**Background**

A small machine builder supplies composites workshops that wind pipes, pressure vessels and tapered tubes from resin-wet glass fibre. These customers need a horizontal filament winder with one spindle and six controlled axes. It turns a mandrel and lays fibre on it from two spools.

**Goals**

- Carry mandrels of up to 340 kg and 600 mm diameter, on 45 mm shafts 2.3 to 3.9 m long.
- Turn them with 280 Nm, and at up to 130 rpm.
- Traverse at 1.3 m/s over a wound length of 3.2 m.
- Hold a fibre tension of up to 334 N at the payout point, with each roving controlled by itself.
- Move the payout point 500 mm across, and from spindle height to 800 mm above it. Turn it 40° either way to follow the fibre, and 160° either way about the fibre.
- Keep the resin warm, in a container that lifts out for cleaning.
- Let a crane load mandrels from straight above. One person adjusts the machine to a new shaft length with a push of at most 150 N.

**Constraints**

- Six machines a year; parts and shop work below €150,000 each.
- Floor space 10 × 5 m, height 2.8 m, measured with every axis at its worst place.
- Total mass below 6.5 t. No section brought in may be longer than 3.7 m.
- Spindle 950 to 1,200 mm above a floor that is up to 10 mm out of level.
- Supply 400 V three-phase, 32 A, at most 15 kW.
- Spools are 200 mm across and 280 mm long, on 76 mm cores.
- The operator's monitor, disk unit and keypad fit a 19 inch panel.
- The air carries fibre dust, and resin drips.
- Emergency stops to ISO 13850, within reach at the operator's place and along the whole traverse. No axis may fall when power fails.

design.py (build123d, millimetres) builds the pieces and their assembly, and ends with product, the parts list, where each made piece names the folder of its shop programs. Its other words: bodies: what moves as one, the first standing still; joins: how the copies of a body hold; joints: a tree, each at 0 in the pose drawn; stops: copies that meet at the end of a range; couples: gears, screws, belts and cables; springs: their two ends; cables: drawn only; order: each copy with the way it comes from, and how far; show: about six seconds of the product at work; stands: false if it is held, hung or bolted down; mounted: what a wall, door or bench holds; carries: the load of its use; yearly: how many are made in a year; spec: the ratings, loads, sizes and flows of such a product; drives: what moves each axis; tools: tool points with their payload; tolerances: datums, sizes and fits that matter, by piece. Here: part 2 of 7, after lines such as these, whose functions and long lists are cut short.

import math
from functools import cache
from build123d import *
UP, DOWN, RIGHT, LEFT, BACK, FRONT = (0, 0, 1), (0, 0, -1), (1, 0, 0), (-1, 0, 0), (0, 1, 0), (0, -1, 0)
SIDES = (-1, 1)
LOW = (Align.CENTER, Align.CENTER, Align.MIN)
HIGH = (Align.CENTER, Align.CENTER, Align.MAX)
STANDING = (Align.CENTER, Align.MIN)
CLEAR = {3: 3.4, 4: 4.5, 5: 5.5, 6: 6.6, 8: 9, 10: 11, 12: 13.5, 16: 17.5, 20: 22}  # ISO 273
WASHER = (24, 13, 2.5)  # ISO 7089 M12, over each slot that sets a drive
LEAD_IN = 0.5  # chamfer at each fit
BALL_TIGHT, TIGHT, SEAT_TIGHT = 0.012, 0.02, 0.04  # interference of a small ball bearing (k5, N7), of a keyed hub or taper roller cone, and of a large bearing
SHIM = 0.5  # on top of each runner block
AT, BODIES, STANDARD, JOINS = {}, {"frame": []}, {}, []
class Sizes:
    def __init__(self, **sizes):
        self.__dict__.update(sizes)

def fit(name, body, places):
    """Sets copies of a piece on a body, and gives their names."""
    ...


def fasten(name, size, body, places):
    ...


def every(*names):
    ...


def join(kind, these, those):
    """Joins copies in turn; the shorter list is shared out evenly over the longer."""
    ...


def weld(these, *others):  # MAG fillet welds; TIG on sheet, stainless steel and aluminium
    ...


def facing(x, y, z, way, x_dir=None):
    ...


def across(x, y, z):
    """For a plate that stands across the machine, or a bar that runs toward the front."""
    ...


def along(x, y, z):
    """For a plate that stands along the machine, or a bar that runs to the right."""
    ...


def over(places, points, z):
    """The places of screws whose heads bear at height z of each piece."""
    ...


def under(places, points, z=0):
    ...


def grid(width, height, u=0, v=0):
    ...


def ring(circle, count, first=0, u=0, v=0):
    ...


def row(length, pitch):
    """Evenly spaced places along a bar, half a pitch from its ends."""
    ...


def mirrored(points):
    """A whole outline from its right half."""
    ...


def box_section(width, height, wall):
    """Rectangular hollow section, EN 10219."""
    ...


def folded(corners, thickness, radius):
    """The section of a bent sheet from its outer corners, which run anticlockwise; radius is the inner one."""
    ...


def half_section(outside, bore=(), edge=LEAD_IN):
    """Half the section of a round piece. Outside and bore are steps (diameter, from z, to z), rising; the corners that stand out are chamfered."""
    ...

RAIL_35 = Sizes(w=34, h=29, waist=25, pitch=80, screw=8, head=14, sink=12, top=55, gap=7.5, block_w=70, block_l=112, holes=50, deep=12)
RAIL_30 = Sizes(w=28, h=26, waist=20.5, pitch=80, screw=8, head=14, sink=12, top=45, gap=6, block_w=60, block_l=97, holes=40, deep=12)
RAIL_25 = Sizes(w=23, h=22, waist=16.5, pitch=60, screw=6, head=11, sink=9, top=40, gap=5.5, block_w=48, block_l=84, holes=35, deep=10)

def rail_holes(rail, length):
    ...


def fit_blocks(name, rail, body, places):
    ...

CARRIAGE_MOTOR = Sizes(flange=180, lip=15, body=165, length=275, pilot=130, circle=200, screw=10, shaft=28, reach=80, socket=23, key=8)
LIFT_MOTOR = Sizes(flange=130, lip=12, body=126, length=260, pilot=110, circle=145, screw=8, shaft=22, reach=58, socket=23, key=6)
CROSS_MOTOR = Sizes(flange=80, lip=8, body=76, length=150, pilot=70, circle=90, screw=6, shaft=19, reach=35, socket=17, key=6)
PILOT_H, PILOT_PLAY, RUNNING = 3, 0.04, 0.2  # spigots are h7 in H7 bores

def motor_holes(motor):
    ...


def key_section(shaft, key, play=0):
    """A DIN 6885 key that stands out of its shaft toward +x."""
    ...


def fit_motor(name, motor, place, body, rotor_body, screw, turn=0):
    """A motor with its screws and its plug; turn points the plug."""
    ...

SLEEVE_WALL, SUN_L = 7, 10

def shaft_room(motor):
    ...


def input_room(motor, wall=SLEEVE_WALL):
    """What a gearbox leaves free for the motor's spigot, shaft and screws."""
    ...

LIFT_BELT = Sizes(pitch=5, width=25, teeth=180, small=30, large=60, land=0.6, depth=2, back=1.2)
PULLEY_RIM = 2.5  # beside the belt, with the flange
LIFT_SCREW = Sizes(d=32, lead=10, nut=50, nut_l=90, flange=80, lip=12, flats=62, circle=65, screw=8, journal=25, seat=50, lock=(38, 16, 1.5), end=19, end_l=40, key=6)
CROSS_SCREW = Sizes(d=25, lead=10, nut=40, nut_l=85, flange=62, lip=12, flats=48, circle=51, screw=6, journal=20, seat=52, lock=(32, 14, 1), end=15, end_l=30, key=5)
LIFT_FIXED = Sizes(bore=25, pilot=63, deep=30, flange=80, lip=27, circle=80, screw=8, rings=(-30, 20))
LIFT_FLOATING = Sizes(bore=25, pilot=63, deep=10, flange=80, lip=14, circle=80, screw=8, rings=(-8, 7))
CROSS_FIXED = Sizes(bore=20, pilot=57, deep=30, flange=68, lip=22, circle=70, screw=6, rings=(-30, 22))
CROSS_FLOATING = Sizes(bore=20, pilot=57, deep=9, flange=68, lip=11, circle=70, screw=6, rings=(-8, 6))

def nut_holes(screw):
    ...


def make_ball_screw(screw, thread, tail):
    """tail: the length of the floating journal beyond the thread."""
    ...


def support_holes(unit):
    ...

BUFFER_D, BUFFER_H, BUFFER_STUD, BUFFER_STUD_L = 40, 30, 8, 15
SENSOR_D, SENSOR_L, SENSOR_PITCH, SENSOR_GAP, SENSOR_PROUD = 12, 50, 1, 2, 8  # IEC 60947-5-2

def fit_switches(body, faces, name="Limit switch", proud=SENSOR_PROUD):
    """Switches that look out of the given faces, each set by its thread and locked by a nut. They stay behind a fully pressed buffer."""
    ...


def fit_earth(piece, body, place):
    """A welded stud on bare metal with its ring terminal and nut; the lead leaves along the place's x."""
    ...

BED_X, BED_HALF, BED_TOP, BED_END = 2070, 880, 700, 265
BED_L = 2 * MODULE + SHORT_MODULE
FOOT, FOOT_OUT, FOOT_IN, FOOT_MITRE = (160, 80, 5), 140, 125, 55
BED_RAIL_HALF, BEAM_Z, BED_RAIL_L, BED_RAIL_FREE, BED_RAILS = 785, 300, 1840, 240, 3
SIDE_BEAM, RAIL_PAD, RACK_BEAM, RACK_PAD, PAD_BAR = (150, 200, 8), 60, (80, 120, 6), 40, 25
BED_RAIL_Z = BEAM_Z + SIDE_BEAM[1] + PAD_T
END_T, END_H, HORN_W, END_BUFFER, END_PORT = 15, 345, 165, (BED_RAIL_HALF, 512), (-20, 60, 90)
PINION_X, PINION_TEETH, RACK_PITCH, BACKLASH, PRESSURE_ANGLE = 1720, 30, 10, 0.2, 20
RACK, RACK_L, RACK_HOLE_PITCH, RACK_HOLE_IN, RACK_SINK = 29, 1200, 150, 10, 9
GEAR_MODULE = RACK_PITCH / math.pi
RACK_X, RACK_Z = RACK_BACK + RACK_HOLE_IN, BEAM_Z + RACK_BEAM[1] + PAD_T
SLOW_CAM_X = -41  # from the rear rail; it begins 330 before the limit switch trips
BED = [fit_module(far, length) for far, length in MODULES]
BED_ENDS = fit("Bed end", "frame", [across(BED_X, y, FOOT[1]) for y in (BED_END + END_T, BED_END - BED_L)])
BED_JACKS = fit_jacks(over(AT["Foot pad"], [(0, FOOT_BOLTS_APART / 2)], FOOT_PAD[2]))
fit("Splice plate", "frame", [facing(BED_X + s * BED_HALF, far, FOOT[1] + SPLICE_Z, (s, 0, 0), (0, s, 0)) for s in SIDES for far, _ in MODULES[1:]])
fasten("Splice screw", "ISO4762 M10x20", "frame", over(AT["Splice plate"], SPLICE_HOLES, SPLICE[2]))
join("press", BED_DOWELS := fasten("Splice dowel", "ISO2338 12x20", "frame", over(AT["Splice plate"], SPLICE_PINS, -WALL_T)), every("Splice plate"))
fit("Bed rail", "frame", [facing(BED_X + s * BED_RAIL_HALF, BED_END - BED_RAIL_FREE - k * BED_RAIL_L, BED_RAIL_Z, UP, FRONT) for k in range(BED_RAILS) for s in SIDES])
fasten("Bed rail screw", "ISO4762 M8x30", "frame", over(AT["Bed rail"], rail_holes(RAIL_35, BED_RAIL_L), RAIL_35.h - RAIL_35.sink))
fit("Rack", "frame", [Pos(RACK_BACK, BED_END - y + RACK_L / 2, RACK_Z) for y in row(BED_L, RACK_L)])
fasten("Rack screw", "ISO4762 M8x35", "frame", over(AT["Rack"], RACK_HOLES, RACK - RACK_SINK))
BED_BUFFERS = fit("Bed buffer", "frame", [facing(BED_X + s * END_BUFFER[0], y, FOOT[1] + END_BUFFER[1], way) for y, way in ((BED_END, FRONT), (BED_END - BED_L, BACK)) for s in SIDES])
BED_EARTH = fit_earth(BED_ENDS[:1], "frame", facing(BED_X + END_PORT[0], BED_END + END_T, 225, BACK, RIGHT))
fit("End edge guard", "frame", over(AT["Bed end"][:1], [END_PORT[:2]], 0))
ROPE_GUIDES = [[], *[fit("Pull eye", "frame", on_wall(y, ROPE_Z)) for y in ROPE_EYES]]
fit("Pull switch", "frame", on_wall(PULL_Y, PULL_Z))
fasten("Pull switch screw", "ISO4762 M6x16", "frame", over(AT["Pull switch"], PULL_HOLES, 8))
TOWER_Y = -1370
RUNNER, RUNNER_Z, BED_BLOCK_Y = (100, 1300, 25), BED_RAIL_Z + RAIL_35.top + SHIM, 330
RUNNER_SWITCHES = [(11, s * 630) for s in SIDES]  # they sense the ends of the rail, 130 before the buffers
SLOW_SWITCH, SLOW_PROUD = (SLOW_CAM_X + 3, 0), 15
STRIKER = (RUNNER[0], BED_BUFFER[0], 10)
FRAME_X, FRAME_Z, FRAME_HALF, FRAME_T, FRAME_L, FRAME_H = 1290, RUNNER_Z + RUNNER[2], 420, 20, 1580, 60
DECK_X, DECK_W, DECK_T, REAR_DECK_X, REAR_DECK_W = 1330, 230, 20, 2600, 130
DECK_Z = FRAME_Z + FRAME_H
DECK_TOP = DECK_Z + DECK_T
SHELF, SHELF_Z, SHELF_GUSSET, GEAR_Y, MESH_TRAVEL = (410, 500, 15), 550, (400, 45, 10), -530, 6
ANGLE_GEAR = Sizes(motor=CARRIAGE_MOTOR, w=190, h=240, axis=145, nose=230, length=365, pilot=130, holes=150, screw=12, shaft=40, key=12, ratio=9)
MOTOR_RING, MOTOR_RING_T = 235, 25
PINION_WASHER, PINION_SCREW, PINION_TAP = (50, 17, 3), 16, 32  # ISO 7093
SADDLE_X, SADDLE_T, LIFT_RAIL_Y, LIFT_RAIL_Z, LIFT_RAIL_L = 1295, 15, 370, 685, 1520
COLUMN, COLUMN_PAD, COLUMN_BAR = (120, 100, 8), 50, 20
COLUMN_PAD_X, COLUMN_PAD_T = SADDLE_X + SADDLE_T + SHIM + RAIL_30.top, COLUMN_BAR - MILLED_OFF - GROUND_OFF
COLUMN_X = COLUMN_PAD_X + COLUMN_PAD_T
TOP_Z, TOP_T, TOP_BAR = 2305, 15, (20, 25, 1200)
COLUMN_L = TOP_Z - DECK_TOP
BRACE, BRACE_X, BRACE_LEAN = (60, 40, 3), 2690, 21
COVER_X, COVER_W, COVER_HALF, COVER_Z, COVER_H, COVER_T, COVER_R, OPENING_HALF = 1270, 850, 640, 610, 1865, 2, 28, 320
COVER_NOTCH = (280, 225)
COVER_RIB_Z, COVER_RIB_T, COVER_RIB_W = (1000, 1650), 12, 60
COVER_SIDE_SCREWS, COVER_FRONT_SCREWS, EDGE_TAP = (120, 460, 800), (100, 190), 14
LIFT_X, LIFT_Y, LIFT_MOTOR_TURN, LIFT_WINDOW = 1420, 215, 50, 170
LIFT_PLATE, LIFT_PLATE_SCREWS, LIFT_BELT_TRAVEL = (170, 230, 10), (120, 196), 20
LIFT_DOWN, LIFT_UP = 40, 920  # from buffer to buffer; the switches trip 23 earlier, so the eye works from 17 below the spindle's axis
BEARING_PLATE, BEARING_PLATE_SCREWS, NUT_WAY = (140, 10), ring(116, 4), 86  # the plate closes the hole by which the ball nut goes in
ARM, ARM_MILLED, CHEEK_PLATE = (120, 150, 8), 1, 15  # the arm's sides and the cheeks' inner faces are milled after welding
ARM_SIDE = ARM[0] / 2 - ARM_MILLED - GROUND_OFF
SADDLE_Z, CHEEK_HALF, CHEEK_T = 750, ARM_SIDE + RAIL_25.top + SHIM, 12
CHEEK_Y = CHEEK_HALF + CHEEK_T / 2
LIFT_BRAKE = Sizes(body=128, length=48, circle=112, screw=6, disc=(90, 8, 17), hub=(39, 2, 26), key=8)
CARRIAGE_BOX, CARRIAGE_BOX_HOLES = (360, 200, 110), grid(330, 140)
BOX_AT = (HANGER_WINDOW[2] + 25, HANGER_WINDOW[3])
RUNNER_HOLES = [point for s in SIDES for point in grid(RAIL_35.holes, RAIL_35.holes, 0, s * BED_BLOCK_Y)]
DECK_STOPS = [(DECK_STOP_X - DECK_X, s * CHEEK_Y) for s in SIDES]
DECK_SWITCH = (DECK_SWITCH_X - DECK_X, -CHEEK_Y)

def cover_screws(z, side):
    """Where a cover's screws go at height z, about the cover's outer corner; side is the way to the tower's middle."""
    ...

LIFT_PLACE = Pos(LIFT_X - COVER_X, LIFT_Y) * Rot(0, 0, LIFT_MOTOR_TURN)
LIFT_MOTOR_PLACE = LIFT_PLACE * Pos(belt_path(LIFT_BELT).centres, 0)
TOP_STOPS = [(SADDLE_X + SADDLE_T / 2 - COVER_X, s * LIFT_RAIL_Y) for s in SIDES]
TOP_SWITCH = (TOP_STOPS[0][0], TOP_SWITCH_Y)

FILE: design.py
def make_tower_top():
    half = COVER_HALF - COVER_T
    with BuildPart() as top:
        with BuildSketch() as outline:
            with Locations((COVER_T, 0)):
                Rectangle(COVER_W - 10, 2 * half, align=(Align.MIN, Align.CENTER))
            fillet(outline.vertices().group_by(Axis.X)[0], COVER_R)
            with Locations((630, -60)):
                RectangleRounded(280, 540, 30, mode=Mode.SUBTRACT)
            with Locations((330, -150)):
                RectangleRounded(200, 300, 30, mode=Mode.SUBTRACT)
            with Locations((480, -505)):
                RectangleRounded(580, 130, 30, mode=Mode.SUBTRACT)
            with Locations(LIFT_MOTOR_PLACE):
                SlotCenterToCenter(LIFT_BELT_TRAVEL, LIFT_WINDOW, mode=Mode.SUBTRACT)
        extrude(amount=TOP_T)
        with Locations(Pos(LIFT_PLACE.position)):
            Hole(NUT_WAY / 2)
            with Locations(*BEARING_PLATE_SCREWS):
                Hole(4)
        with Locations(LIFT_MOTOR_PLACE), GridLocations(*LIFT_PLATE_SCREWS, 2, 2):
            Hole(4)
        with Locations(*TOP_STOPS):
            Hole(BUFFER_STUD / 2)
        with Locations(TOP_SWITCH):
            Hole(SENSOR_D / 2)
        with Locations(*[Pos(0, -s * COVER_HALF) * screw for s in SIDES for screw in cover_screws(TOP_T / 2, s)]):
            Hole(3, EDGE_TAP + COVER_T)
    return top.part


def make_bearing_plate():
    d, thickness = BEARING_PLATE
    with BuildPart() as plate:
        Cylinder(d / 2, thickness, align=LOW)
        Hole(LIFT_FIXED.pilot / 2)
        with Locations(*support_holes(LIFT_FIXED)):
            Hole(LIFT_FIXED.screw / 2)
        with Locations(*BEARING_PLATE_SCREWS):
            Hole(CLEAR[8] / 2)
    return plate.part


def make_top_bar():
    with BuildPart() as bar:
        Box(*TOP_BAR, align=LOW)
    return bar.part


@cache
def make_brace():
    lean = math.radians(BRACE_LEAN)
    length = COLUMN_L / math.cos(lean)
    with BuildPart() as brace:
        extrude(box_section(*BRACE), amount=length + BRACE[0], both=True)
        split(bisect_by=Plane((0, 0, 0), z_dir=(math.sin(lean), 0, math.cos(lean))))
        split(bisect_by=Plane((0, 0, length), z_dir=(math.sin(lean), 0, math.cos(lean))), keep=Keep.BOTTOM)
    return brace.part


@cache
def make_cover_rib():
    reach, root, inner = COVER_HALF - FRAME_HALF, COLUMN_X + COLUMN[0] - COVER_X, COVER_T + COVER_RIB_W
    with BuildPart() as rib:
        with BuildSketch() as outline:
            Polygon((COVER_T, COVER_T), (COVER_W - 10, COVER_T), (COVER_W - 10, inner), (root + 60, inner), (root, reach), (COVER_T, reach), align=None)
            fillet(outline.vertices().sort_by_distance((0, 0))[0], COVER_R)
        extrude(amount=COVER_RIB_T)
        with Locations(*cover_screws(COVER_RIB_T / 2, 1)):
            Hole(3, EDGE_TAP + COVER_T)
    return rib.part


COVER_ROWS = [z + COVER_RIB_T / 2 - COVER_Z for z in COVER_RIB_Z] + [TOP_Z + TOP_T / 2 - COVER_Z]


def make_far_cover(side=-1):
    corners = [(0, side * (COVER_HALF - OPENING_HALF)), (0, 0), (COVER_W, 0)]
    with BuildPart() as cover:
        extrude(folded(corners[::side], COVER_T, COVER_R), amount=COVER_H, dir=UP)
        with Locations(*[screw for z in COVER_ROWS for screw in cover_screws(z, side)]):
            Hole(CLEAR[6] / 2, 2 * COVER_T)
    return cover.part


def make_near_cover():
    with BuildPart() as cover:
        add(make_far_cover(1))
        with Locations((PINION_X - COVER_X, 0, 0)):
            Box(COVER_NOTCH[0], 4 * COVER_T, COVER_NOTCH[1], align=LOW, mode=Mode.SUBTRACT)
    return cover.part


def make_lift_motor_plate():
    with BuildPart() as plate:
        with BuildSketch():
            RectangleRounded(*LIFT_PLATE[:2], 15)
            with GridLocations(*LIFT_PLATE_SCREWS, 2, 2):
                SlotCenterToCenter(LIFT_BELT_TRAVEL, CLEAR[8], mode=Mode.SUBTRACT)  # to tighten the belt
        extrude(amount=LIFT_PLATE[2])
        Hole(LIFT_MOTOR.pilot / 2)
        with Locations(*motor_holes(LIFT_MOTOR)):
            Hole(LIFT_MOTOR.screw / 2)
    return plate.part


def make_motor_ring():
    motor = CARRIAGE_MOTOR
    with BuildPart() as adapter:
        revolve(half_section([(MOTOR_RING, 0, MOTOR_RING_T), (motor.pilot - PILOT_PLAY, MOTOR_RING_T, MOTOR_RING_T + PILOT_H)],
                             [(motor.pilot, 0, PILOT_H + 2), (90, PILOT_H + 2, MOTOR_RING_T + PILOT_H)]))
        with Locations(*motor_holes(motor)):
            Hole(CLEAR[motor.screw] / 2)
    return adapter.part


ANGLE_GEAR_INPUT = facing(0, -ANGLE_GEAR.length, ANGLE_GEAR.axis, BACK, RIGHT)
ANGLE_GEAR_REACH = SHELF_Z + SHELF[2] - RACK_Z - 1
ANGLE_GEAR_TIP = facing(0, 0, LEAD_IN - ANGLE_GEAR_REACH, DOWN)
ANGLE_INPUT_L = ANGLE_GEAR.length + MOTOR_RING_T - ANGLE_GEAR.shaft / 2 - 1
ANGLE_INPUT_D = CARRIAGE_MOTOR.shaft + 2 * SLEEVE_WALL


def angle_output_steps(play=0):
    gear = ANGLE_GEAR
    return [(gear.shaft + 2 * play, LEAD_IN - ANGLE_GEAR_REACH, RACK - ANGLE_GEAR_REACH), (gear.shaft + 10 + 2 * play, RACK - ANGLE_GEAR_REACH, 70 - play),
            (140 + 2 * play, 70 - play, 110 + play), (gear.shaft + 2 * play, 110 + play, gear.h - 30 + play)]


def make_angle_gear_case():
    gear = ANGLE_GEAR
    with BuildPart() as case:
        Box(gear.w, gear.w, gear.h, align=LOW)
        fillet(case.edges().filter_by(Axis.Z), 10)
        with Locations(ANGLE_GEAR_INPUT):
            Cylinder(gear.nose / 2, gear.length - gear.w / 2 - 25, align=LOW)
            Cylinder(gear.w / 2 - 15, gear.length - gear.w / 2, align=LOW)
            Cylinder(ANGLE_INPUT_D / 2 + RUNNING, gear.length, align=LOW, mode=Mode.SUBTRACT)
        Cylinder((gear.pilot - PILOT_PLAY) / 2, SHELF[2], align=HIGH)
        add(input_room(gear.motor).moved(ANGLE_GEAR_INPUT), mode=Mode.SUBTRACT)
        revolve(half_section(angle_output_steps(RUNNING), edge=0), mode=Mode.SUBTRACT)
        with GridLocations(gear.holes, gear.holes, 2, 2):
            Hole(gear.screw / 2, 2 * gear.screw)
    return case.part


def make_angle_gear_input():
    with BuildPart() as shaft:
        revolve(half_section([(ANGLE_INPUT_D, MOTOR_RING_T + PILOT_H + 2, ANGLE_INPUT_L)]))
        add(shaft_room(CARRIAGE_MOTOR), mode=Mode.SUBTRACT)
    return shaft.part


def make_angle_gear_output():
    with BuildPart() as shaft:
        revolve(half_section(angle_output_steps()))
        extrude(key_section(ANGLE_GEAR.shaft, ANGLE_GEAR.key).moved(Pos(0, 0, 2 - ANGLE_GEAR_REACH)), amount=RACK - 4)
        with Locations(ANGLE_GEAR_TIP):
            Hole(PINION_SCREW / 2, PINION_TAP)
    return shaft.part


def make_pinion():
    pitch, pressure = GEAR_MODULE * PINION_TEETH / 2, math.radians(PRESSURE_ANGLE)
    base = pitch * math.cos(pressure)
    involute = lambda angle: math.tan(angle) - angle
    half = lambda r: (RACK_PITCH / 2 - BACKLASH) / (2 * pitch) + involute(pressure) - involute(math.acos(min(base / r, 1)))
    radii = [pitch + k * GEAR_MODULE for k in (-1.25, -0.9, -0.5, 0, 0.5, 1)]
    flanks = [(r, -half(r)) for r in radii] + [(r, half(r)) for r in radii[::-1]]
    turns = [2 * math.pi * (k + 0.5) / PINION_TEETH for k in range(PINION_TEETH)]
    with BuildPart() as pinion:
        with BuildSketch():
            Polygon(*[(r * math.cos(turn + a), r * math.sin(turn + a)) for turn in turns for r, a in flanks], align=None)
            Circle((ANGLE_GEAR.shaft - TIGHT) / 2, mode=Mode.SUBTRACT)
            add(key_section(ANGLE_GEAR.shaft, ANGLE_GEAR.key, RUNNING), mode=Mode.SUBTRACT)
        extrude(amount=RACK)
    return pinion.part


def make_lift_brake():
    brake = LIFT_BRAKE
    with BuildPart() as body:
        revolve(half_section([(brake.body, 0, brake.length)], [(40, 0, brake.disc[1] - RUNNING), (brake.disc[0] + 4, brake.disc[1] - RUNNING, brake.disc[2] + RUNNING), (40, brake.disc[2] + RUNNING, brake.length)], edge=0))
        with PolarLocations(brake.circle / 2, 3):
            Hole(CLEAR[brake.screw] / 2)
    return body.part


def make_lift_brake_disc():
    disc, (hub, low, high) = LIFT_BRAKE.disc, LIFT_BRAKE.hub
    with BuildPart() as rotor:
        revolve(half_section([(hub, low, disc[1]), disc, (hub, disc[2], high)], [(LIFT_SCREW.journal - TIGHT, low, high)]))
        extrude(key_section(LIFT_SCREW.journal, LIFT_BRAKE.key, RUNNING), amount=high, mode=Mode.SUBTRACT)
    return rotor.part


def make_lift_screw():
    _, low, high = LIFT_BRAKE.hub
    with BuildPart() as screw:
        add(make_ball_screw(LIFT_SCREW, LIFT_THREAD, LIFT_TAIL))
        extrude(key_section(LIFT_SCREW.journal, LIFT_BRAKE.key).moved(Pos(0, 0, DECK_TOP + low + 2 - LIFT_SHOULDER)), amount=high - low - 4)
    return screw.part


def make_terminal_box(size, holes, screw):
    """A closed box on a flange that reaches out at its two ends."""
    with BuildPart() as box:
        with BuildSketch():
            RectangleRounded(*size[:2], 5)
            with Locations(*holes):
                Circle(CLEAR[screw] / 2, mode=Mode.SUBTRACT)
        extrude(amount=3)
        with BuildSketch():
            RectangleRounded(2 * holes[-1][0] - 4 * screw, size[1], 5)
        extrude(amount=size[2])
    return box.part


def tower(x, y, z):
    return Pos(x, TOWER_Y + y, z)


fit_blocks("Bed", RAIL_35, "carriage", [facing(BED_X + s * BED_RAIL_HALF, TOWER_Y + t * BED_BLOCK_Y, BED_RAIL_Z, UP, FRONT) for s in SIDES for t in SIDES])
RUNNERS = fit("Runner", "carriage", [tower(BED_X + s * BED_RAIL_HALF, 0, RUNNER_Z) for s in SIDES])
STRIKERS = fit("Striker", "carriage", [across(BED_X + s * BED_RAIL_HALF, TOWER_Y + y, FOOT[1] + END_BUFFER[1]) for s in SIDES for y in (-RUNNER[1] / 2, RUNNER[1] / 2 + STRIKER[2])])
weld(STRIKERS, RUNNERS)
FRAMES = fit("Carriage frame", "carriage", [across(FRAME_X, TOWER_Y + y, FRAME_Z) for y in (FRAME_T - FRAME_HALF, FRAME_HALF)])
DECKS = fit("Tower deck", "carriage", [tower(DECK_X, 0, DECK_Z)]) + fit("Rear deck", "carriage", [tower(REAR_DECK_X, 0, DECK_Z)])
fit("Drive shelf", "carriage", [tower(PINION_X, GEAR_Y, SHELF_Z)])
fit("Shelf gusset", "carriage", [along(PINION_X + s * (SHELF[0] / 2 - 30) - SHELF_GUSSET[2] / 2, TOWER_Y - FRAME_HALF, SHELF_Z) for s in SIDES])
COLUMNS = fit("Column", "carriage", [tower(COLUMN_X + COLUMN[0] / 2, s * LIFT_RAIL_Y, DECK_TOP) for s in SIDES])
fit("Column pad", "carriage", [facing(COLUMN_X, TOWER_Y + s * LIFT_RAIL_Y, DECK_TOP, UP, BACK) for s in SIDES])
fit("Tower top", "carriage", [TOP := tower(COVER_X, 0, TOP_Z)])
TOP_EDGE = fit("Top bar", "carriage", [across(COVER_X + COVER_T + TOP_BAR[0] / 2, TOWER_Y + TOP_BAR[2] / 2, TOP_Z + TOP_T + TOP_BAR[1] / 2)])
fit("Brace", "carriage", [tower(BRACE_X, s * (FRAME_HALF - 35), DECK_TOP) * Rot(0, -BRACE_LEAN, 0) for s in SIDES])
fit("Cover rib", "carriage", [tower(COVER_X, -COVER_HALF, z) for z in COVER_RIB_Z] + [tower(COVER_X, COVER_HALF, z + COVER_RIB_T) * Rot(180, 0, 0) for z in COVER_RIB_Z])
for frame in FRAMES:
    weld([frame], RUNNERS, DECKS)
weld(FRAMES[:1], every("Drive shelf"), every("Shelf gusset"))
weld(every("Shelf gusset"), every("Drive shelf"))
weld(COLUMNS, DECKS[:1], every("Column pad"), every("Tower top"), every("Cover rib"))
weld(every("Brace"), DECKS[1:], every("Tower top"))
weld(TOP_EDGE, every("Tower top"))
fasten("Runner screw", "ISO4762 M8x35", "carriage", over(AT["Runner"], RUNNER_HOLES, RUNNER[2]))
CARRIAGE_SWITCHES, CARRIAGE_NUTS = fit_switches("carriage", under(AT["Runner"][1:], RUNNER_SWITCHES), "Rail switch", RAIL_35.top + SHIM - RAIL_35.h - SENSOR_GAP)
SLOW_SWITCHES, SLOW_NUTS = fit_switches("carriage", under(AT["Runner"][1:], [SLOW_SWITCH]), proud=SLOW_PROUD)
SLOW_CAMS = fit("Top bar", "frame", [across(BED_X + BED_RAIL_HALF + SLOW_CAM_X, y, BEAM_Z + SIDE_BEAM[1] + TOP_BAR[1] / 2) for y in (BED_END, BED_END - BED_L + TOP_BAR[2])])
weld(SLOW_CAMS, [module.beams[1] for module in BED[::2]])
CARRIAGE_EARTH = fit_earth(FRAMES[1:], "carriage", facing(FRAME_X + BOX_AT[0], TOWER_Y + FRAME_HALF, FRAME_Z + 35, BACK, DOWN))
fit("Near cover", "carriage", [tower(COVER_X, -COVER_HALF, COVER_Z)])
fit("Far cover", "carriage", [tower(COVER_X, COVER_HALF, COVER_Z)])
COVER_BOLTS = fasten("Cover screw", "ISO7380 M6x12", "carriage", [tower(COVER_X, -s * COVER_HALF, COVER_Z) * screw for s in SIDES for z in COVER_ROWS for screw in cover_screws(z, s)])
fit("Carriage box", "carriage", [facing(FRAME_X + BOX_AT[0], TOWER_Y + FRAME_HALF, FRAME_Z + BOX_AT[1], BACK, LEFT)])
fasten("Carriage box screw", "ISO4762 M6x16", "carriage", over(AT["Carriage box"], CARRIAGE_BOX_HOLES, 3))

# Carriage drive: servo, right-angle gearbox, pinion
fit("Carriage gearbox", "carriage", [GEAR_PLACE := tower(PINION_X, GEAR_Y, SHELF_Z + SHELF[2])])
SHELF_WASHERS = fasten("Washer", "ISO7089 M12", "carriage", under(AT["Drive shelf"], grid(ANGLE_GEAR.holes, ANGLE_GEAR.holes)))
fasten("Carriage gearbox screw", "ISO4762 M12x35", "carriage", over(AT["Washer"], [(0, 0)], WASHER[2]))
fit("Motor ring", "carriage", [RING_PLACE := GEAR_PLACE * ANGLE_GEAR_INPUT * Pos(0, 0, -MOTOR_RING_T)])
fit("Carriage gearbox input", "carriage rotor", [RING_PLACE])
fit_motor("Carriage", CARRIAGE_MOTOR, RING_PLACE, "carriage", "carriage rotor", "ISO4762 M10x55")
join("press", every("Carriage gearbox input"), every("Carriage rotor"))
join("press", fit("Pinion", "pinion", [GEAR_PLACE * Pos(0, 0, -ANGLE_GEAR_REACH)]), fit("Carriage gearbox output", "pinion", [GEAR_PLACE]))
fit("Pinion washer", "pinion", under(AT["Pinion"], [(0, 0)]))
fasten("Pinion screw", f"ISO4762 M{PINION_SCREW}x30", "pinion", over(AT["Pinion washer"], [(0, 0)], PINION_WASHER[2]))

# Lift: servo, belt, hanging ball screw with its own brake
fit("Lift rail", "carriage", [facing(COLUMN_PAD_X, TOWER_Y + s * LIFT_RAIL_Y, LIFT_RAIL_Z, LEFT, UP) for s in SIDES])
fasten("Lift rail screw", "ISO4762 M8x25", "carriage", over(AT["Lift rail"], rail_holes(RAIL_30, LIFT_RAIL_L), RAIL_30.h - RAIL_30.sink))
LIFT_SHOULDER = TOP_Z + TOP_T + BEARING_PLATE[1] + LIFT_FIXED.rings[0]
LIFT_THREAD_END = DECK_TOP + LIFT_BRAKE.length + 4
LIFT_THREAD, LIFT_TAIL = LIFT_SHOULDER - LIFT_THREAD_END, LIFT_THREAD_END - DECK_Z + 10
LIFT_BELT_Z = LIFT_SHOULDER + LIFT_SCREW.seat + LIFT_SCREW.lock[1] + 2 + LIFT_BELT.width / 2 + PULLEY_RIM
LIFT_HUBS = (50, 0, 25), (38, -45, 0)
lift_at = lambda z: tower(COVER_X, 0, z) * LIFT_PLACE * Rot(0, 0, 180)
fit("Lift screw", "lift screw", [lift_at(LIFT_SHOULDER)])
fit("Bearing plate", "carriage", [tower(LIFT_X, LIFT_Y, TOP_Z + TOP_T)])
BEARING_PLATE_BOLTS = fasten("Lift plate screw", "ISO4762 M8x25", "carriage", over(AT["Bearing plate"], BEARING_PLATE_SCREWS, BEARING_PLATE[1]))
fit("Lift bearing", "carriage", over(AT["Bearing plate"], [(0, 0)], BEARING_PLATE[1]))
fit("Lift foot bearing", "carriage", [tower(LIFT_X, LIFT_Y, DECK_Z) * Rot(180, 0, 0)])
fasten("Lift bearing screw", "ISO4762 M8x35", "carriage", over(AT["Lift bearing"], support_holes(LIFT_FIXED), LIFT_FIXED.lip))
fasten("Lift foot screw", "ISO4762 M8x30", "carriage", over(AT["Lift foot bearing"], support_holes(LIFT_FLOATING), LIFT_FLOATING.lip))
fit("Lift bearing rings", "lift screw", AT["Lift bearing"][:])
fit("Lift foot rings", "lift screw", AT["Lift foot bearing"][:])
fit("Lift lock nut", "lift screw", [lift_at(LIFT_SHOULDER + LIFT_SCREW.seat)])
fit("Lift brake", "carriage", [tower(LIFT_X, LIFT_Y, DECK_TOP)])
fit("Lift brake disc", "lift screw", [lift_at(DECK_TOP)])
fasten("Lift brake screw", "ISO4762 M6x60", "carriage", over(AT["Lift brake"], ring(LIFT_BRAKE.circle, 3), LIFT_BRAKE.length))
fit("Lift screw pulley", "lift screw", [lift_at(LIFT_BELT_Z)])
join("press", every("Lift screw"), every("Lift bearing rings", "Lift foot rings", "Lift brake disc", "Lift screw pulley"))
fit("Lift motor plate", "carriage", [LIFT_SEAT := tower(COVER_X, 0, TOP_Z + TOP_T) * LIFT_MOTOR_PLACE * Rot(0, 0, 180)])
LIFT_PLATE_BOLTS = fasten("Lift plate screw", "ISO4762 M8x25", "carriage", over([LIFT_SEAT], grid(*LIFT_PLATE_SCREWS), LIFT_PLATE[2]))
fit_motor("Lift", LIFT_MOTOR, LIFT_SEAT, "carriage", "lift rotor", "ISO4762 M8x20", 90)
fit("Lift belt", "carriage", [LIFT_SEAT * Pos(0, 0, LIFT_BELT_Z - TOP_Z - TOP_T)])
join("press", fit("Lift motor pulley", "lift rotor", AT["Lift belt"][:]), every("Lift rotor"))
LOW_BUFFERS = fit("Buffer", "carriage", over(AT["Tower deck"], DECK_STOPS, DECK_T))
HIGH_BUFFERS = fit("Buffer", "carriage", under([TOP], TOP_STOPS))
LIFT_SWITCHES, LIFT_NUTS = fit_switches("carriage", over(AT["Tower deck"], [DECK_SWITCH], DECK_T) + under([TOP], [TOP_SWITCH]))


# ---------------------------------------------------------------- Saddle: it rides on the columns and guides the arm

SADDLE_HALF, SADDLE_BRIDGE, SADDLE_NECK, HORN_IN = 410, 90, 230, 320
SADDLE_H = TOP_Z - BUFFER_H - LIFT_UP - SADDLE_Z
LIFT_BLOCKS = (60, 460)  # at the top buffers the upper pair has 26 of rail left
ARM_X, ARM_L, ARM_Z, ARM_RAIL_Z, ARM_RAIL_L = 720, 1880, 925, 900, 1260
CROSS_IN, CROSS_OUT, CROSS_Z = 320, 280, 795
ARM_FLANGE, NOSE_T = (130, ARM[1], 15), 15
NOSE_BACK = ARM_X - ARM_FLANGE[2]
CHEEK_X, CHEEK_L, CHEEK_H, ARM_BLOCKS = NOSE_BACK + BUFFER_H + CROSS_OUT, 625, 230, (45, 575)
NUT_SHELF_Z, NUT_SHELF_T, NUT_SHELF = 900, 20, (180, 185)
CHEEK_RELIEF = 35  # over the bed's wall a finger keeps 30 of room, even with the buffers half pressed
# Drag chains: the lift's hangs behind the near column, the cross-feed's rolls on a shelf beside the arm
CHAIN_BRACKET, CHAIN_T, CHAIN_MID = (100, 30, 60), 3, 18
LIFT_CHAIN_X, LIFT_CHAIN_Y, LIFT_CHAIN_Z, CROSS_CHAIN_Y, CROSS_CHAIN_ENDS = 1710, -360, 1350, -225, (2050, 2230)
CHAIN_SHELF, CHAIN_EAR, CHAIN_PORT = (110, 10), (90, 90), (40, 90)
ARM_BOX, ARM_BOX_HOLES, ARM_BOX_Z = (170, 60, 90), [(-75, 0), (75, 0)], 990
SADDLE_PORT = (-165, 800, 50)
SADDLE_HOLES = [point for s in SIDES for v in LIFT_BLOCKS for point in grid(RAIL_30.holes, RAIL_30.holes, s * LIFT_RAIL_Y, v)]
CHEEK_HOLES = [point for u in ARM_BLOCKS for point in grid(RAIL_25.holes, RAIL_25.holes, u, ARM_RAIL_Z - SADDLE_Z)]


def make_saddle_plate():
    gap = CHEEK_HALF + CHEEK_T
    with BuildPart() as plate:
        with BuildSketch():
            Polygon(*mirrored([(SADDLE_HALF, 0), (SADDLE_HALF, SADDLE_H), (HORN_IN, SADDLE_H), (HORN_IN - 15, SADDLE_H - 140), (gap, SADDLE_NECK), (gap, SADDLE_BRIDGE)]), align=None)
        extrude(amount=SADDLE_T)
        with Locations(*SADDLE_HOLES):
            Hole(CLEAR[8] / 2)
        with Locations((SADDLE_PORT[0], SADDLE_PORT[1] - SADDLE_Z)):
            Hole(SADDLE_PORT[2] / 2)
        with Locations((0, CROSS_Z - SADDLE_Z)):
            Hole(CROSS_SCREW.nut / 2 + LEAD_IN)
            with Locations(*nut_holes(CROSS_SCREW)):
                Hole(CROSS_SCREW.screw / 2)
    return plate.part


@cache
def make_saddle_cheek():
    heel = SADDLE_X - CHEEK_X - 15
    with BuildPart() as cheek:
        with BuildSketch():
            Polygon((0, CHEEK_RELIEF), (heel - 10, CHEEK_RELIEF), (heel, 0), (CHEEK_L, 0), (CHEEK_L, CHEEK_H), (20, CHEEK_H), (0, CHEEK_H - 20), align=None)
            with Locations((SADDLE_X + SADDLE_T / 2 - CHEEK_X, 0)):
                Rectangle(SADDLE_T + RUNNING, SADDLE_BRIDGE, align=STANDING, mode=Mode.SUBTRACT)
        extrude(amount=CHEEK_T)
        with Locations(*CHEEK_HOLES):
            Hole(CLEAR[6] / 2)
    return cheek.part


NUT_AT = (LIFT_X - SADDLE_X - SADDLE_T, LIFT_Y - CHEEK_HALF - CHEEK_T)


@cache
def make_nut_shelf():
    length, width = NUT_SHELF
    with BuildPart() as shelf:
        with BuildSketch():
            Polygon((0, 0), (length + 50, 0), (length, width - 40), (length - 40, width), (0, width), align=None)
        extrude(amount=NUT_SHELF_T)
        with Locations(NUT_AT):
            Hole(LIFT_SCREW.nut / 2 + LEAD_IN)
            with Locations(*nut_holes(LIFT_SCREW)):
                Hole(LIFT_SCREW.screw / 2)
    return shelf.part


@cache
def make_chain_bracket():
    """The end link is pinned between its cheeks, and the cables are strapped down through its holes."""
    width, height, length = CHAIN_BRACKET
    with BuildPart() as bracket:
        extrude(folded([(-width / 2, height), (-width / 2, 0), (width / 2, 0), (width / 2, height)], CHAIN_T, 4), amount=length)
        with Locations(facing(0, 0, length / 2, FRONT, RIGHT)), GridLocations(22, 1, 4, 1):
            Hole(4, 2 * CHAIN_T)
    return bracket.part


CHAIN_SHELF_SCREWS = ring(LIFT_SCREW.circle, 4, 45, LIFT_X, -LIFT_Y)
SADDLE_BOX_PLACE = Pos(LIFT_CHAIN_X, LIFT_CHAIN_Y) * Rot(0, 0, 90)


def make_chain_shelf():
    """Drawn where it lies, about the tower's middle."""
    (width, thickness), (ear, beyond), root = CHAIN_SHELF, CHAIN_EAR, LIFT_X - 45
    with BuildPart() as shelf:
        with BuildSketch() as outline:
            with Locations((root, CROSS_CHAIN_Y)):
                Rectangle(CROSS_CHAIN_ENDS[0] + 10 - root, width, align=(Align.MIN, Align.CENTER))
            with Locations((LIFT_CHAIN_X, CROSS_CHAIN_Y)):
                Rectangle(ear, CROSS_CHAIN_Y - LIFT_CHAIN_Y + beyond, align=(Align.CENTER, Align.MAX))
            fillet(outline.vertices(), 8)
            with Locations((LIFT_CHAIN_X + 5, LIFT_CHAIN_Y)):
                RectangleRounded(*CHAIN_PORT, 5, mode=Mode.SUBTRACT)
        extrude(amount=thickness)
        with Locations(*CHAIN_SHELF_SCREWS):
            Hole(CLEAR[8] / 2)
        with Locations(*over([SADDLE_BOX_PLACE], ARM_BOX_HOLES, 0)):
            Hole(2.5)
    return shelf.part


fit_blocks("Lift", RAIL_30, "saddle", [facing(COLUMN_PAD_X, TOWER_Y + s * LIFT_RAIL_Y, SADDLE_Z + v, LEFT, UP) for v in LIFT_BLOCKS for s in SIDES])
SADDLE = fit("Saddle plate", "saddle", [along(SADDLE_X, TOWER_Y, SADDLE_Z)])
CHEEKS = fit("Saddle cheek", "saddle", [across(CHEEK_X, TOWER_Y + y, SADDLE_Z) for y in (-CHEEK_HALF, CHEEK_HALF + CHEEK_T)])
fit("Nut shelf", "saddle", [tower(SADDLE_X + SADDLE_T, -CHEEK_HALF - CHEEK_T, NUT_SHELF_Z + NUT_SHELF_T) * Rot(180, 0, 0), tower(SADDLE_X + SADDLE_T, CHEEK_HALF + CHEEK_T, NUT_SHELF_Z)])
weld(CHEEKS, SADDLE)
weld(every("Nut shelf"), SADDLE, CHEEKS)
SADDLE_BOLTS = fasten("Saddle screw", "ISO4762 M8x25", "saddle", under(AT["Saddle plate"], SADDLE_HOLES))
fit("Lift nut", "saddle", [tower(LIFT_X, LIFT_Y, NUT_SHELF_Z + NUT_SHELF_T)])
fasten("Lift nut screw", "ISO4762 M8x30", "saddle", over(AT["Lift nut"], nut_holes(LIFT_SCREW), LIFT_SCREW.lip))
arm_side = lambda x, s: facing(x, TOWER_Y + s * ARM_SIDE, ARM_RAIL_Z, (0, s, 0), RIGHT)
fit_blocks("Arm", RAIL_25, "saddle", [arm_side(CHEEK_X + u, s) for u in ARM_BLOCKS for s in SIDES])
fasten("Cheek screw", "ISO4762 M6x20", "saddle", over(AT["Saddle cheek"][:1], CHEEK_HOLES, CHEEK_T) + under(AT["Saddle cheek"][1:], CHEEK_HOLES))
fit("Cross nut", "saddle", [along(SADDLE_X + SADDLE_T, TOWER_Y, CROSS_Z)])
fasten("Cross nut screw", "ISO4762 M6x25", "saddle", over(AT["Cross nut"], nut_holes(CROSS_SCREW), CROSS_SCREW.lip))
fit("Chain shelf", "saddle", [tower(0, 0, NUT_SHELF_Z - CHAIN_SHELF[1])])
SHELF_BOLTS = fasten("Saddle screw", "ISO4762 M8x25", "saddle", under(AT["Chain shelf"], CHAIN_SHELF_SCREWS))
hanging = lambda x, z: facing(x, TOWER_Y + LIFT_CHAIN_Y, z, DOWN, BACK)
lying = lambda x, z: along(x - CHAIN_BRACKET[2], TOWER_Y + CROSS_CHAIN_Y, z)
COLUMN_BRACKET = fit("Chain bracket", "carriage", [hanging(COLUMN_X + COLUMN[0], LIFT_CHAIN_Z)])
SHELF_BRACKETS = fit("Chain bracket", "saddle", [hanging(LIFT_CHAIN_X - CHAIN_MID, NUT_SHELF_Z - CHAIN_SHELF[1]), lying(CROSS_CHAIN_ENDS[0], NUT_SHELF_Z)])
weld(COLUMN_BRACKET, COLUMNS[:1])
weld(SHELF_BRACKETS, every("Chain shelf"))


# ---------------------------------------------------------------- Cross-feed arm with its creel and resin bath

ARM_TOP, ARM_BOTTOM = ARM_Z + ARM[1] / 2, ARM_Z - ARM[1] / 2
ARM_RAIL_IN, CABLE_PORT, NOSE_SCREWS = 5, 60, grid(80, 100)
NOSE_HALF, NOSE_LOW, NOSE_HIGH, NOSE_SWITCH_Z = 130, 755, ARM_TOP, 870
HANGER_X, SCREW_HANGER = SADDLE_X + SADDLE_T + BUFFER_H + CROSS_IN, (190, 105, 25)
HANGER_STOPS, HANGER_SWITCH = [(-70, -12), (70, -12)], (70, 30)
CROSS_SHOULDER = HANGER_X + SCREW_HANGER[2] + CROSS_FIXED.rings[0]
CROSS_THREAD, CROSS_TAIL = CROSS_SHOULDER - NOSE_BACK - 10, 35
CROSS_MOTOR_X, MOTOR_ANGLE, ANGLE_WEB, ANGLE_SCREWS = 1800, (100, 100, 65), 12, grid(72, 24, 0, -38)
COUPLING = (44, 56)
TAIL_BOX, TAIL_BOX_Z, TAIL_BOX_SLOPE, TAIL_PLATE_T, TAIL_BOX_T, TAIL_BOX_R, TAIL_SCREW_Y = (160, 280, 190), 760, (70, 65), 10, 2, 2.5, 65
CREEL_X, CREEL_FOOT, CREEL_T, CREEL_Y, CREEL_SCREWS = 2100, (400, 210), 10, 150, grid(320, 60) + grid(230, 60, -445)
SPOOLS, SPOOL, SPOOL_CORE = [(-140, 140), (140, 240)], (200, 280), 76
TENSIONER = Sizes(flange=185, lip=8, body=150, length=90, circle=168, screw=6, shaft=25, fan=(130, 35), fins=8)  # its fan carries off 400 W of slip heat, of which the fibre makes up to 260
# Each roving runs round a sprung dancer. Its angle is the pull, 15 to 125 N, by which the controller sets the spool's brake; over its swing it takes back 350 of fibre
DANCER_X, DANCER_Z, DANCER_RANGE, DANCER_ARM, DANCER_T, DANCER_ARM_Y, DANCER_SIDE_Y = 1700, 1060, [-40, 20], 200, 8, 48, 100
DANCER_BACK, IDLER = 250, (135, 30)
DANCER_UNIT = Sizes(flange=80, lip=8, body=50, length=50, pilot=38, circle=66, screw=6, shaft=20, head=(36, 10), holes=[(-11, 0), (11, 0)])
DANCER_SPRING = Sizes(wire=4.5, outer=40, coils=19, free=152, arm=90, reach=204)
SPRING_POST, SPRING_SLOT = (12, 55, 10), 13  # across, long, thread
GUIDE_ROLLER = Sizes(rim=40, waist=30, length=40, stud=8)

DRIP_X, DRIP, DRIP_T, DRIP_R, DRIP_RELIEF = 1010, (860, 200, 15), 1.5, 1.5, 1  # it roofs rails and screw from the bath to the eye
# The water jacket stays on the arm. The resin lies in a pan that lifts out, and the bars hang from the lid, so they are threaded and cleaned in the open
BATH_X, BATH, BATH_T, BATH_END_T, BATH_END_H, BATH_LUG, BATH_SCREW_Y = 1250, (300, 134, 130), 3, 12, 87, 30, 35
TROUGH_T, TROUGH_R, TROUGH_FLOOR, TROUGH_Z, HEATER_Z = 2, 2.5, 110, 30, 16
PAN, PAN_T, PAN_R = (272, 129, 125), 1.5, 1.5
BATH_LID, BATH_LID_Z, LID_LUG = (170, 180, 3), 175, (24, 20, 12)
BATH_BAR, BATH_BAR_L, BATH_BARS = 16, 110, [(-112, 140), (-30, 54), (30, 54), (112, 140)]
SQUEEZE_GAP, SQUEEZE_TRAVEL = 0.3, 4  # set with a feeler gauge: it meters the resin, and what it strips runs back into the pan
SQUEEZE_AT = (BATH_BARS[0][0], BATH_BARS[0][1] + BATH_BAR + SQUEEZE_GAP)
COMB, COMB_Z, COMB_SLOTS, COMB_SLOT, COMB_SCREWS = (100, 105, 2), 57, 9, (3, 36), [(-35, 14), (35, 14)]
PORT_SEAL, COMB_TAP = (20, 16.2, 1.5), 7  # DIN 7603; the comb's holes stop short of the water jacket
LID_SCREWS_AT = [(0, s * (BATH[1] / 2 + BATH_T + LID_LUG[1] / 2)) for s in SIDES]
BATH_SCREWS = grid(BATH[0] + BATH_LUG, 2 * BATH_SCREW_Y)


def make_arm_tube():
    with BuildPart() as tube:
        extrude(box_section(*ARM), amount=ARM_L)
        Box(2 * ARM_SIDE, ARM[1], ARM_L, align=LOW, mode=Mode.INTERSECT)  # both sides are milled and ground for the rails
        with Locations(*[facing(s * ARM_SIDE, ARM_RAIL_Z - ARM_Z, ARM_RAIL_IN + z, (s, 0, 0)) for s in SIDES for z in row(ARM_RAIL_L, RAIL_25.pitch)]):
            Hole(RAIL_25.screw / 2, ARM[2] + 1)
        with Locations(*[facing(v, ARM[1] / 2, BATH_X + u - ARM_X, BACK) for u, v in BATH_SCREWS]):
            Hole(3, ARM[2] + 1)
        with Locations(*[facing(v, ARM[1] / 2, CREEL_X + u - ARM_X, BACK) for u, v in CREEL_SCREWS],
                       *[facing(u, -ARM[1] / 2, CROSS_MOTOR_X + v - ARM_X, FRONT) for u, v in ANGLE_SCREWS]):
            Hole(4, ARM[2] + 1)
    return tube.part


def make_arm_flange():
    with BuildPart() as flange:
        with BuildSketch():
            RectangleRounded(*ARM_FLANGE[:2], 10)
        extrude(amount=ARM_FLANGE[2])
        Hole(CABLE_PORT / 2)
        with Locations(*NOSE_SCREWS):
            Hole(5)
    return flange.part


NOSE_STOPS = [(s * CHEEK_Y, SADDLE_Z + CHEEK_RELIEF + BUFFER_D / 2 - ARM_Z) for s in SIDES]
NOSE_SWITCH = (CHEEK_Y, NOSE_SWITCH_Z - ARM_Z)


def make_nose_plate():
    with BuildPart() as plate:
        with BuildSketch() as outline:
            Polygon(*mirrored([(NOSE_HALF, NOSE_LOW - ARM_Z), (NOSE_HALF, -25), (TABLE_R, 30), (TABLE_R, NOSE_HIGH - ARM_Z)]), align=None)
            fillet(outline.vertices(), 10)
        extrude(amount=NOSE_T)
        with Locations(*NOSE_SCREWS):
            Hole(CLEAR[10] / 2)
        with Locations((0, CROSS_Z - ARM_Z)):
            Hole(CROSS_FLOATING.pilot / 2)
            with Locations(*support_holes(CROSS_FLOATING)):
                Hole(CROSS_FLOATING.screw / 2)
        with Locations(*NOSE_STOPS):
            Hole(BUFFER_STUD / 2)
        with Locations(NOSE_SWITCH):
            Hole(SENSOR_D / 2)
    return plate.part


def make_screw_hanger():
    with BuildPart() as hanger:
        with Locations((0, ARM_BOTTOM - CROSS_Z)):
            Box(*SCREW_HANGER, align=(Align.CENTER, Align.MAX, Align.MIN))
        Hole(CROSS_FIXED.pilot / 2)
        with Locations(*support_holes(CROSS_FIXED)):
            Hole(CROSS_FIXED.screw / 2)
        with Locations(*HANGER_STOPS):
            Hole(BUFFER_STUD / 2)
        with Locations(HANGER_SWITCH):
            Hole(SENSOR_D / 2)
    return hanger.part


def make_motor_angle():
    width, height, length = MOTOR_ANGLE
    top = ARM_BOTTOM - CROSS_Z
    with BuildPart() as angle:
        with Locations((0, top, 0)):
            Box(width, height, ANGLE_WEB, align=(Align.CENTER, Align.MAX, Align.MIN))
            Box(width, ANGLE_WEB, length, align=(Align.CENTER, Align.MAX, Align.MIN))
        Hole(CROSS_MOTOR.pilot / 2)
        with Locations(*motor_holes(CROSS_MOTOR)):
            Hole(CROSS_MOTOR.screw / 2)
        with Locations(*[facing(u, top, -v, BACK) for u, v in ANGLE_SCREWS]):
            Hole(CLEAR[8] / 2, ANGLE_WEB + 1)
    return angle.part


def make_coupling():
    d, length = COUPLING
    with BuildPart() as coupling:
        revolve(half_section([(d, 0, 18), (d - 6, 18, length - 18), (d, length - 18, length)], [(CROSS_SCREW.end, 0, length / 2), (CROSS_MOTOR.shaft, length / 2, length)]))
        extrude(key_section(CROSS_SCREW.end, CROSS_SCREW.key, RUNNING), amount=length / 2, mode=Mode.SUBTRACT)
        extrude(key_section(CROSS_MOTOR.shaft, CROSS_MOTOR.key, RUNNING).moved(Pos(0, 0, length)), amount=-length / 2, mode=Mode.SUBTRACT)
    return coupling.part


def tail_screws(inset=0):
    return [facing(s * TAIL_SCREW_Y, v, TAIL_PLATE_T / 2, way) for s in SIDES for v, way in ((inset, FRONT), (TAIL_BOX[1] - inset, BACK))]


def make_tail_plate():
    with BuildPart() as plate:
        with BuildSketch():
            with Locations((0, TAIL_BOX_T)):
                Rectangle(TAIL_BOX[2] - 1, TAIL_BOX[1] - 2 * TAIL_BOX_T, align=STANDING)
            SlotOverall(2 * (ARM_BOTTOM - TAIL_BOX_Z - 15), CABLE_PORT + 20, 90, mode=Mode.SUBTRACT)
        extrude(amount=TAIL_PLATE_T)
        with Locations(*[(u, ARM_BOX_Z - TAIL_BOX_Z + v) for u, v in ARM_BOX_HOLES]):
            Hole(2.5)
        with Locations(*tail_screws(TAIL_BOX_T)):
            Hole(2.5, EDGE_TAP)
    return plate.part


TAIL_OUTLINE = [(0, 0), (TAIL_BOX[0], 0), (TAIL_BOX[0], TAIL_BOX[1] - TAIL_BOX_SLOPE[1]), (TAIL_BOX[0] - TAIL_BOX_SLOPE[0], TAIL_BOX[1]), (0, TAIL_BOX[1])]


def make_tail_wrap():
    overlap = TAIL_PLATE_T / 2
    with BuildPart() as wrap:
        extrude(folded([(-overlap, 0), *TAIL_OUTLINE[1:-1], (-overlap, TAIL_BOX[1])], TAIL_BOX_T, TAIL_BOX_R), amount=TAIL_BOX[2] / 2, both=True)
        with Locations(*[facing(TAIL_PLATE_T / 2, v, s * TAIL_SCREW_Y, BACK) for v in (0, TAIL_BOX[1]) for s in SIDES]):
            Hole(CLEAR[5] / 2, 2 * TAIL_BOX_T)
    return wrap.part


@cache
def make_tail_side():
    with BuildPart() as side:
        with BuildSketch() as outline:
            Polygon(*TAIL_OUTLINE, align=None)
            fillet(outline.vertices().sort_by(Axis.X)[2:], TAIL_BOX_R + TAIL_BOX_T)
        extrude(amount=TAIL_BOX_T)
    return side.part


def make_creel_foot():
    with BuildPart() as foot:
        with Locations((0, CREEL_Y + CREEL_T + 8)):
            Box(CREEL_FOOT[0], CREEL_FOOT[1] + 8, CREEL_T, align=(Align.CENTER, Align.MAX, Align.MIN))
        Box(CREEL_X - DANCER_X + DANCER_BACK, 2 * (DANCER_SIDE_Y + DANCER_T + 6), CREEL_T, align=(Align.MAX, Align.CENTER, Align.MIN))
        with Locations((CROSS_CHAIN_ENDS[1] + 10 - CREEL_X, 0)):
            Box(CHAIN_BRACKET[2] + 20, CHAIN_SHELF[0] / 2 - CROSS_CHAIN_Y, CREEL_T, align=(Align.MAX, Align.MAX, Align.MIN))  # it tows the drag chain
        with Locations(*CREEL_SCREWS):
            Hole(CLEAR[8] / 2)
    return foot.part


def make_creel_plate():
    (left, low), (right, high), margin = *SPOOLS, TENSIONER.flange / 2 + 10
    with BuildPart() as plate:
        with BuildSketch() as outline:
            Polygon((-CREEL_FOOT[0] / 2, 0), (CREEL_FOOT[0] / 2, 0), (right + margin, high - margin), (right + margin, high + margin), (right - margin, high + margin),
                    (left - margin, low + margin), (left - margin, low - margin), align=None)
            fillet(outline.vertices().sort_by(Axis.Y)[2:], 30)
        extrude(amount=CREEL_T)
        with Locations(*SPOOLS):
            Hole(SPOOL_CORE / 2 + 2)
            with Locations(*ring(TENSIONER.circle, 4, 45)):
                Hole(TENSIONER.screw / 2)
    return plate.part


def tensioner_steps(play=0):
    length = TENSIONER.length
    return [(TENSIONER.body - 20 + 2 * play, 15 - length - play, -15 + play), (TENSIONER.shaft + 2 * play, -15 + play, 2 * CREEL_T)]


@cache
def make_tensioner():
    unit = TENSIONER
    with BuildPart() as housing:
        revolve(half_section([(unit.fan[0], -unit.length - unit.fan[1], -unit.length), (unit.body, -unit.length, -unit.lip), (unit.flange, -unit.lip, 0)]))
        with BuildSketch(Plane.XZ):
            with Locations((unit.body / 2, -unit.length / 2 - unit.lip / 2)), GridLocations(1, 9, 1, unit.fins):
                Rectangle(12, 5)
        revolve(mode=Mode.SUBTRACT)
        with Locations((0, 0, -unit.length - unit.fan[1])), PolarLocations(0.28 * unit.fan[0], 6):
            Cylinder(0.12 * unit.fan[0], unit.fan[1] - 5, align=LOW, mode=Mode.SUBTRACT)  # the fan's inlet
        revolve(half_section(tensioner_steps(RUNNING), edge=0), mode=Mode.SUBTRACT)
        with Locations(*ring(unit.circle, 4, 45)):
            Hole(CLEAR[unit.screw] / 2)
    return housing.part


@cache
def make_spool_chuck():
    with BuildPart() as chuck:
        revolve(half_section([*tensioner_steps(), (SPOOL_CORE, 2 * CREEL_T, 2 * CREEL_T + SPOOL[1])]))
    return chuck.part


@cache
def make_spool():
    with BuildPart() as spool:
        revolve(half_section([(SPOOL_CORE + 10, 0, 12), (SPOOL[0], 12, SPOOL[1] - 12), (SPOOL_CORE + 10, SPOOL[1] - 12, SPOOL[1])], [(SPOOL_CORE, 0, SPOOL[1])], edge=2))
    return spool.part


DANCER_FLOOR = ARM_TOP + CREEL_T - DANCER_Z
SPRING_ENDS = [(-DANCER_SPRING.reach, DANCER_SPRING.arm), (0, DANCER_SPRING.arm)]
SPRING_HOOK = (SPRING_POST[0] - 2 + DANCER_SPRING.wire + RUNNING) / 2  # from a post's axis to the wire in its groove
SPRING_L, SPRING_OFF = DANCER_SPRING.reach + 2 * SPRING_HOOK, (DANCER_SIDE_Y - DANCER_ARM_Y - DANCER_T) / 2
DANCER_REACH = DANCER_SIDE_Y - DANCER_ARM_Y


@cache
def make_dancer_side():
    """About the dancer's pivot. The ends of the slot stop the arm's spring post."""
    (low, high), radius, left = DANCER_RANGE, DANCER_SPRING.arm, 5 - DANCER_BACK
    play = math.degrees((SPRING_SLOT - SPRING_POST[0]) / 2 / radius)
    with BuildPart() as side:
        with BuildSketch() as outline:
            Polygon((left, DANCER_FLOOR), (60, DANCER_FLOOR), (60, radius + 22), (left, radius + 22), align=None)
            fillet(outline.vertices().group_by(Axis.Y)[-1], 15)
            with Locations((-150, 25)):
                RectangleRounded(120, 90, 20, mode=Mode.SUBTRACT)
            with BuildLine(mode=Mode.PRIVATE) as swing:
                CenterArc((0, 0), radius, 90 - high + play, high - low - 2 * play)
            SlotArc(swing.edge(), SPRING_SLOT, mode=Mode.SUBTRACT)
        extrude(amount=DANCER_T)
        Hole(DANCER_UNIT.pilot / 2)
        with Locations(*ring(DANCER_UNIT.circle, 4, 45)):
            Hole(DANCER_UNIT.screw / 2)
        with Locations(SPRING_ENDS[0]):
            Hole(SPRING_POST[2] / 2)
    return side.part


@cache
def make_dancer_arm():
    with BuildPart() as arm:
        with BuildSketch() as outline:
            Polygon(*mirrored([(24, -20), (12, DANCER_ARM + 12)]), align=None)
            fillet(outline.vertices(), 10)
        extrude(amount=DANCER_T)
        with Locations(*DANCER_UNIT.holes):
            Hole(CLEAR[6] / 2)
        with Locations(SPRING_ENDS[1]):
            Hole(SPRING_POST[2] / 2)
        with Locations((0, DANCER_ARM)):
            Hole(GUIDE_ROLLER.stud / 2)
    return arm.part


@cache
def make_idler_post():
    with BuildPart() as post:
        with BuildSketch() as outline:
            Polygon(*[(IDLER[0] + u, v) for u, v in mirrored([(20, DANCER_FLOOR), (14, IDLER[1] + 14)])], align=None)
            fillet(outline.vertices().group_by(Axis.Y)[-1], 10)
        extrude(amount=DANCER_T)
        with Locations(IDLER):
            Hole(GUIDE_ROLLER.stud / 2)
    return post.part


def dancer_shaft_steps(play=0):
    unit, neck = DANCER_UNIT, DANCER_REACH - DANCER_UNIT.head[1]
    return [(unit.body - 14 + 2 * play, 10 - unit.length - play, -5 + play), (unit.shaft + 2 * play, -5 + play, neck), (unit.head[0], neck, DANCER_REACH)]


@cache
def make_dancer_sensor():
    unit = DANCER_UNIT
    with BuildPart() as case:
        revolve(half_section([(unit.body, -unit.length, -unit.lip), (unit.flange, -unit.lip, 0), (unit.pilot - RUNNING, 0, PILOT_H)]))
        revolve(half_section(dancer_shaft_steps(RUNNING), edge=0), mode=Mode.SUBTRACT)
        with Locations(*ring(unit.circle, 4, 45)):
            Hole(CLEAR[unit.screw] / 2)
    return case.part


@cache
def make_dancer_shaft():
    with BuildPart() as shaft:
        revolve(half_section(dancer_shaft_steps()))
        with Locations(*over([Pos()], DANCER_UNIT.holes, DANCER_REACH)):
            Hole(3, DANCER_UNIT.head[1])
    return shaft.part


@cache
def make_dancer_spring():
    with BuildPart() as spring:
        Cylinder(DANCER_SPRING.outer / 2, SPRING_L, align=LOW)
        Hole(DANCER_SPRING.outer / 2 - DANCER_SPRING.wire)
        with Locations(*[across(0, 0, z) for z in (SPRING_HOOK, SPRING_L - SPRING_HOOK)]):
            Hole(SPRING_POST[0] / 2 + RUNNING)
    return spring.part


@cache
def make_spring_post():
    d, length, thread = SPRING_POST
    groove = SPRING_OFF - DANCER_SPRING.wire / 2 - LEAD_IN, SPRING_OFF + DANCER_SPRING.wire / 2 + LEAD_IN
    with BuildPart() as post:
        revolve(half_section([(thread, -DANCER_T, 0), (d, 0, groove[0]), (d - 2, *groove), (d, groove[1], length)], edge=0.3))
    return post.part


def guide_stud_steps(play=0):
    return [(10 + 2 * play, 2 - play, 12 - play), (18 + 2 * play, 12 - play, 32 + play)]


@cache
def make_guide_stud():
    with BuildPart() as stud:
        revolve(half_section([(GUIDE_ROLLER.stud, -DANCER_T, 0), (16, 0, 2), *guide_stud_steps()], edge=0.3))
    return stud.part
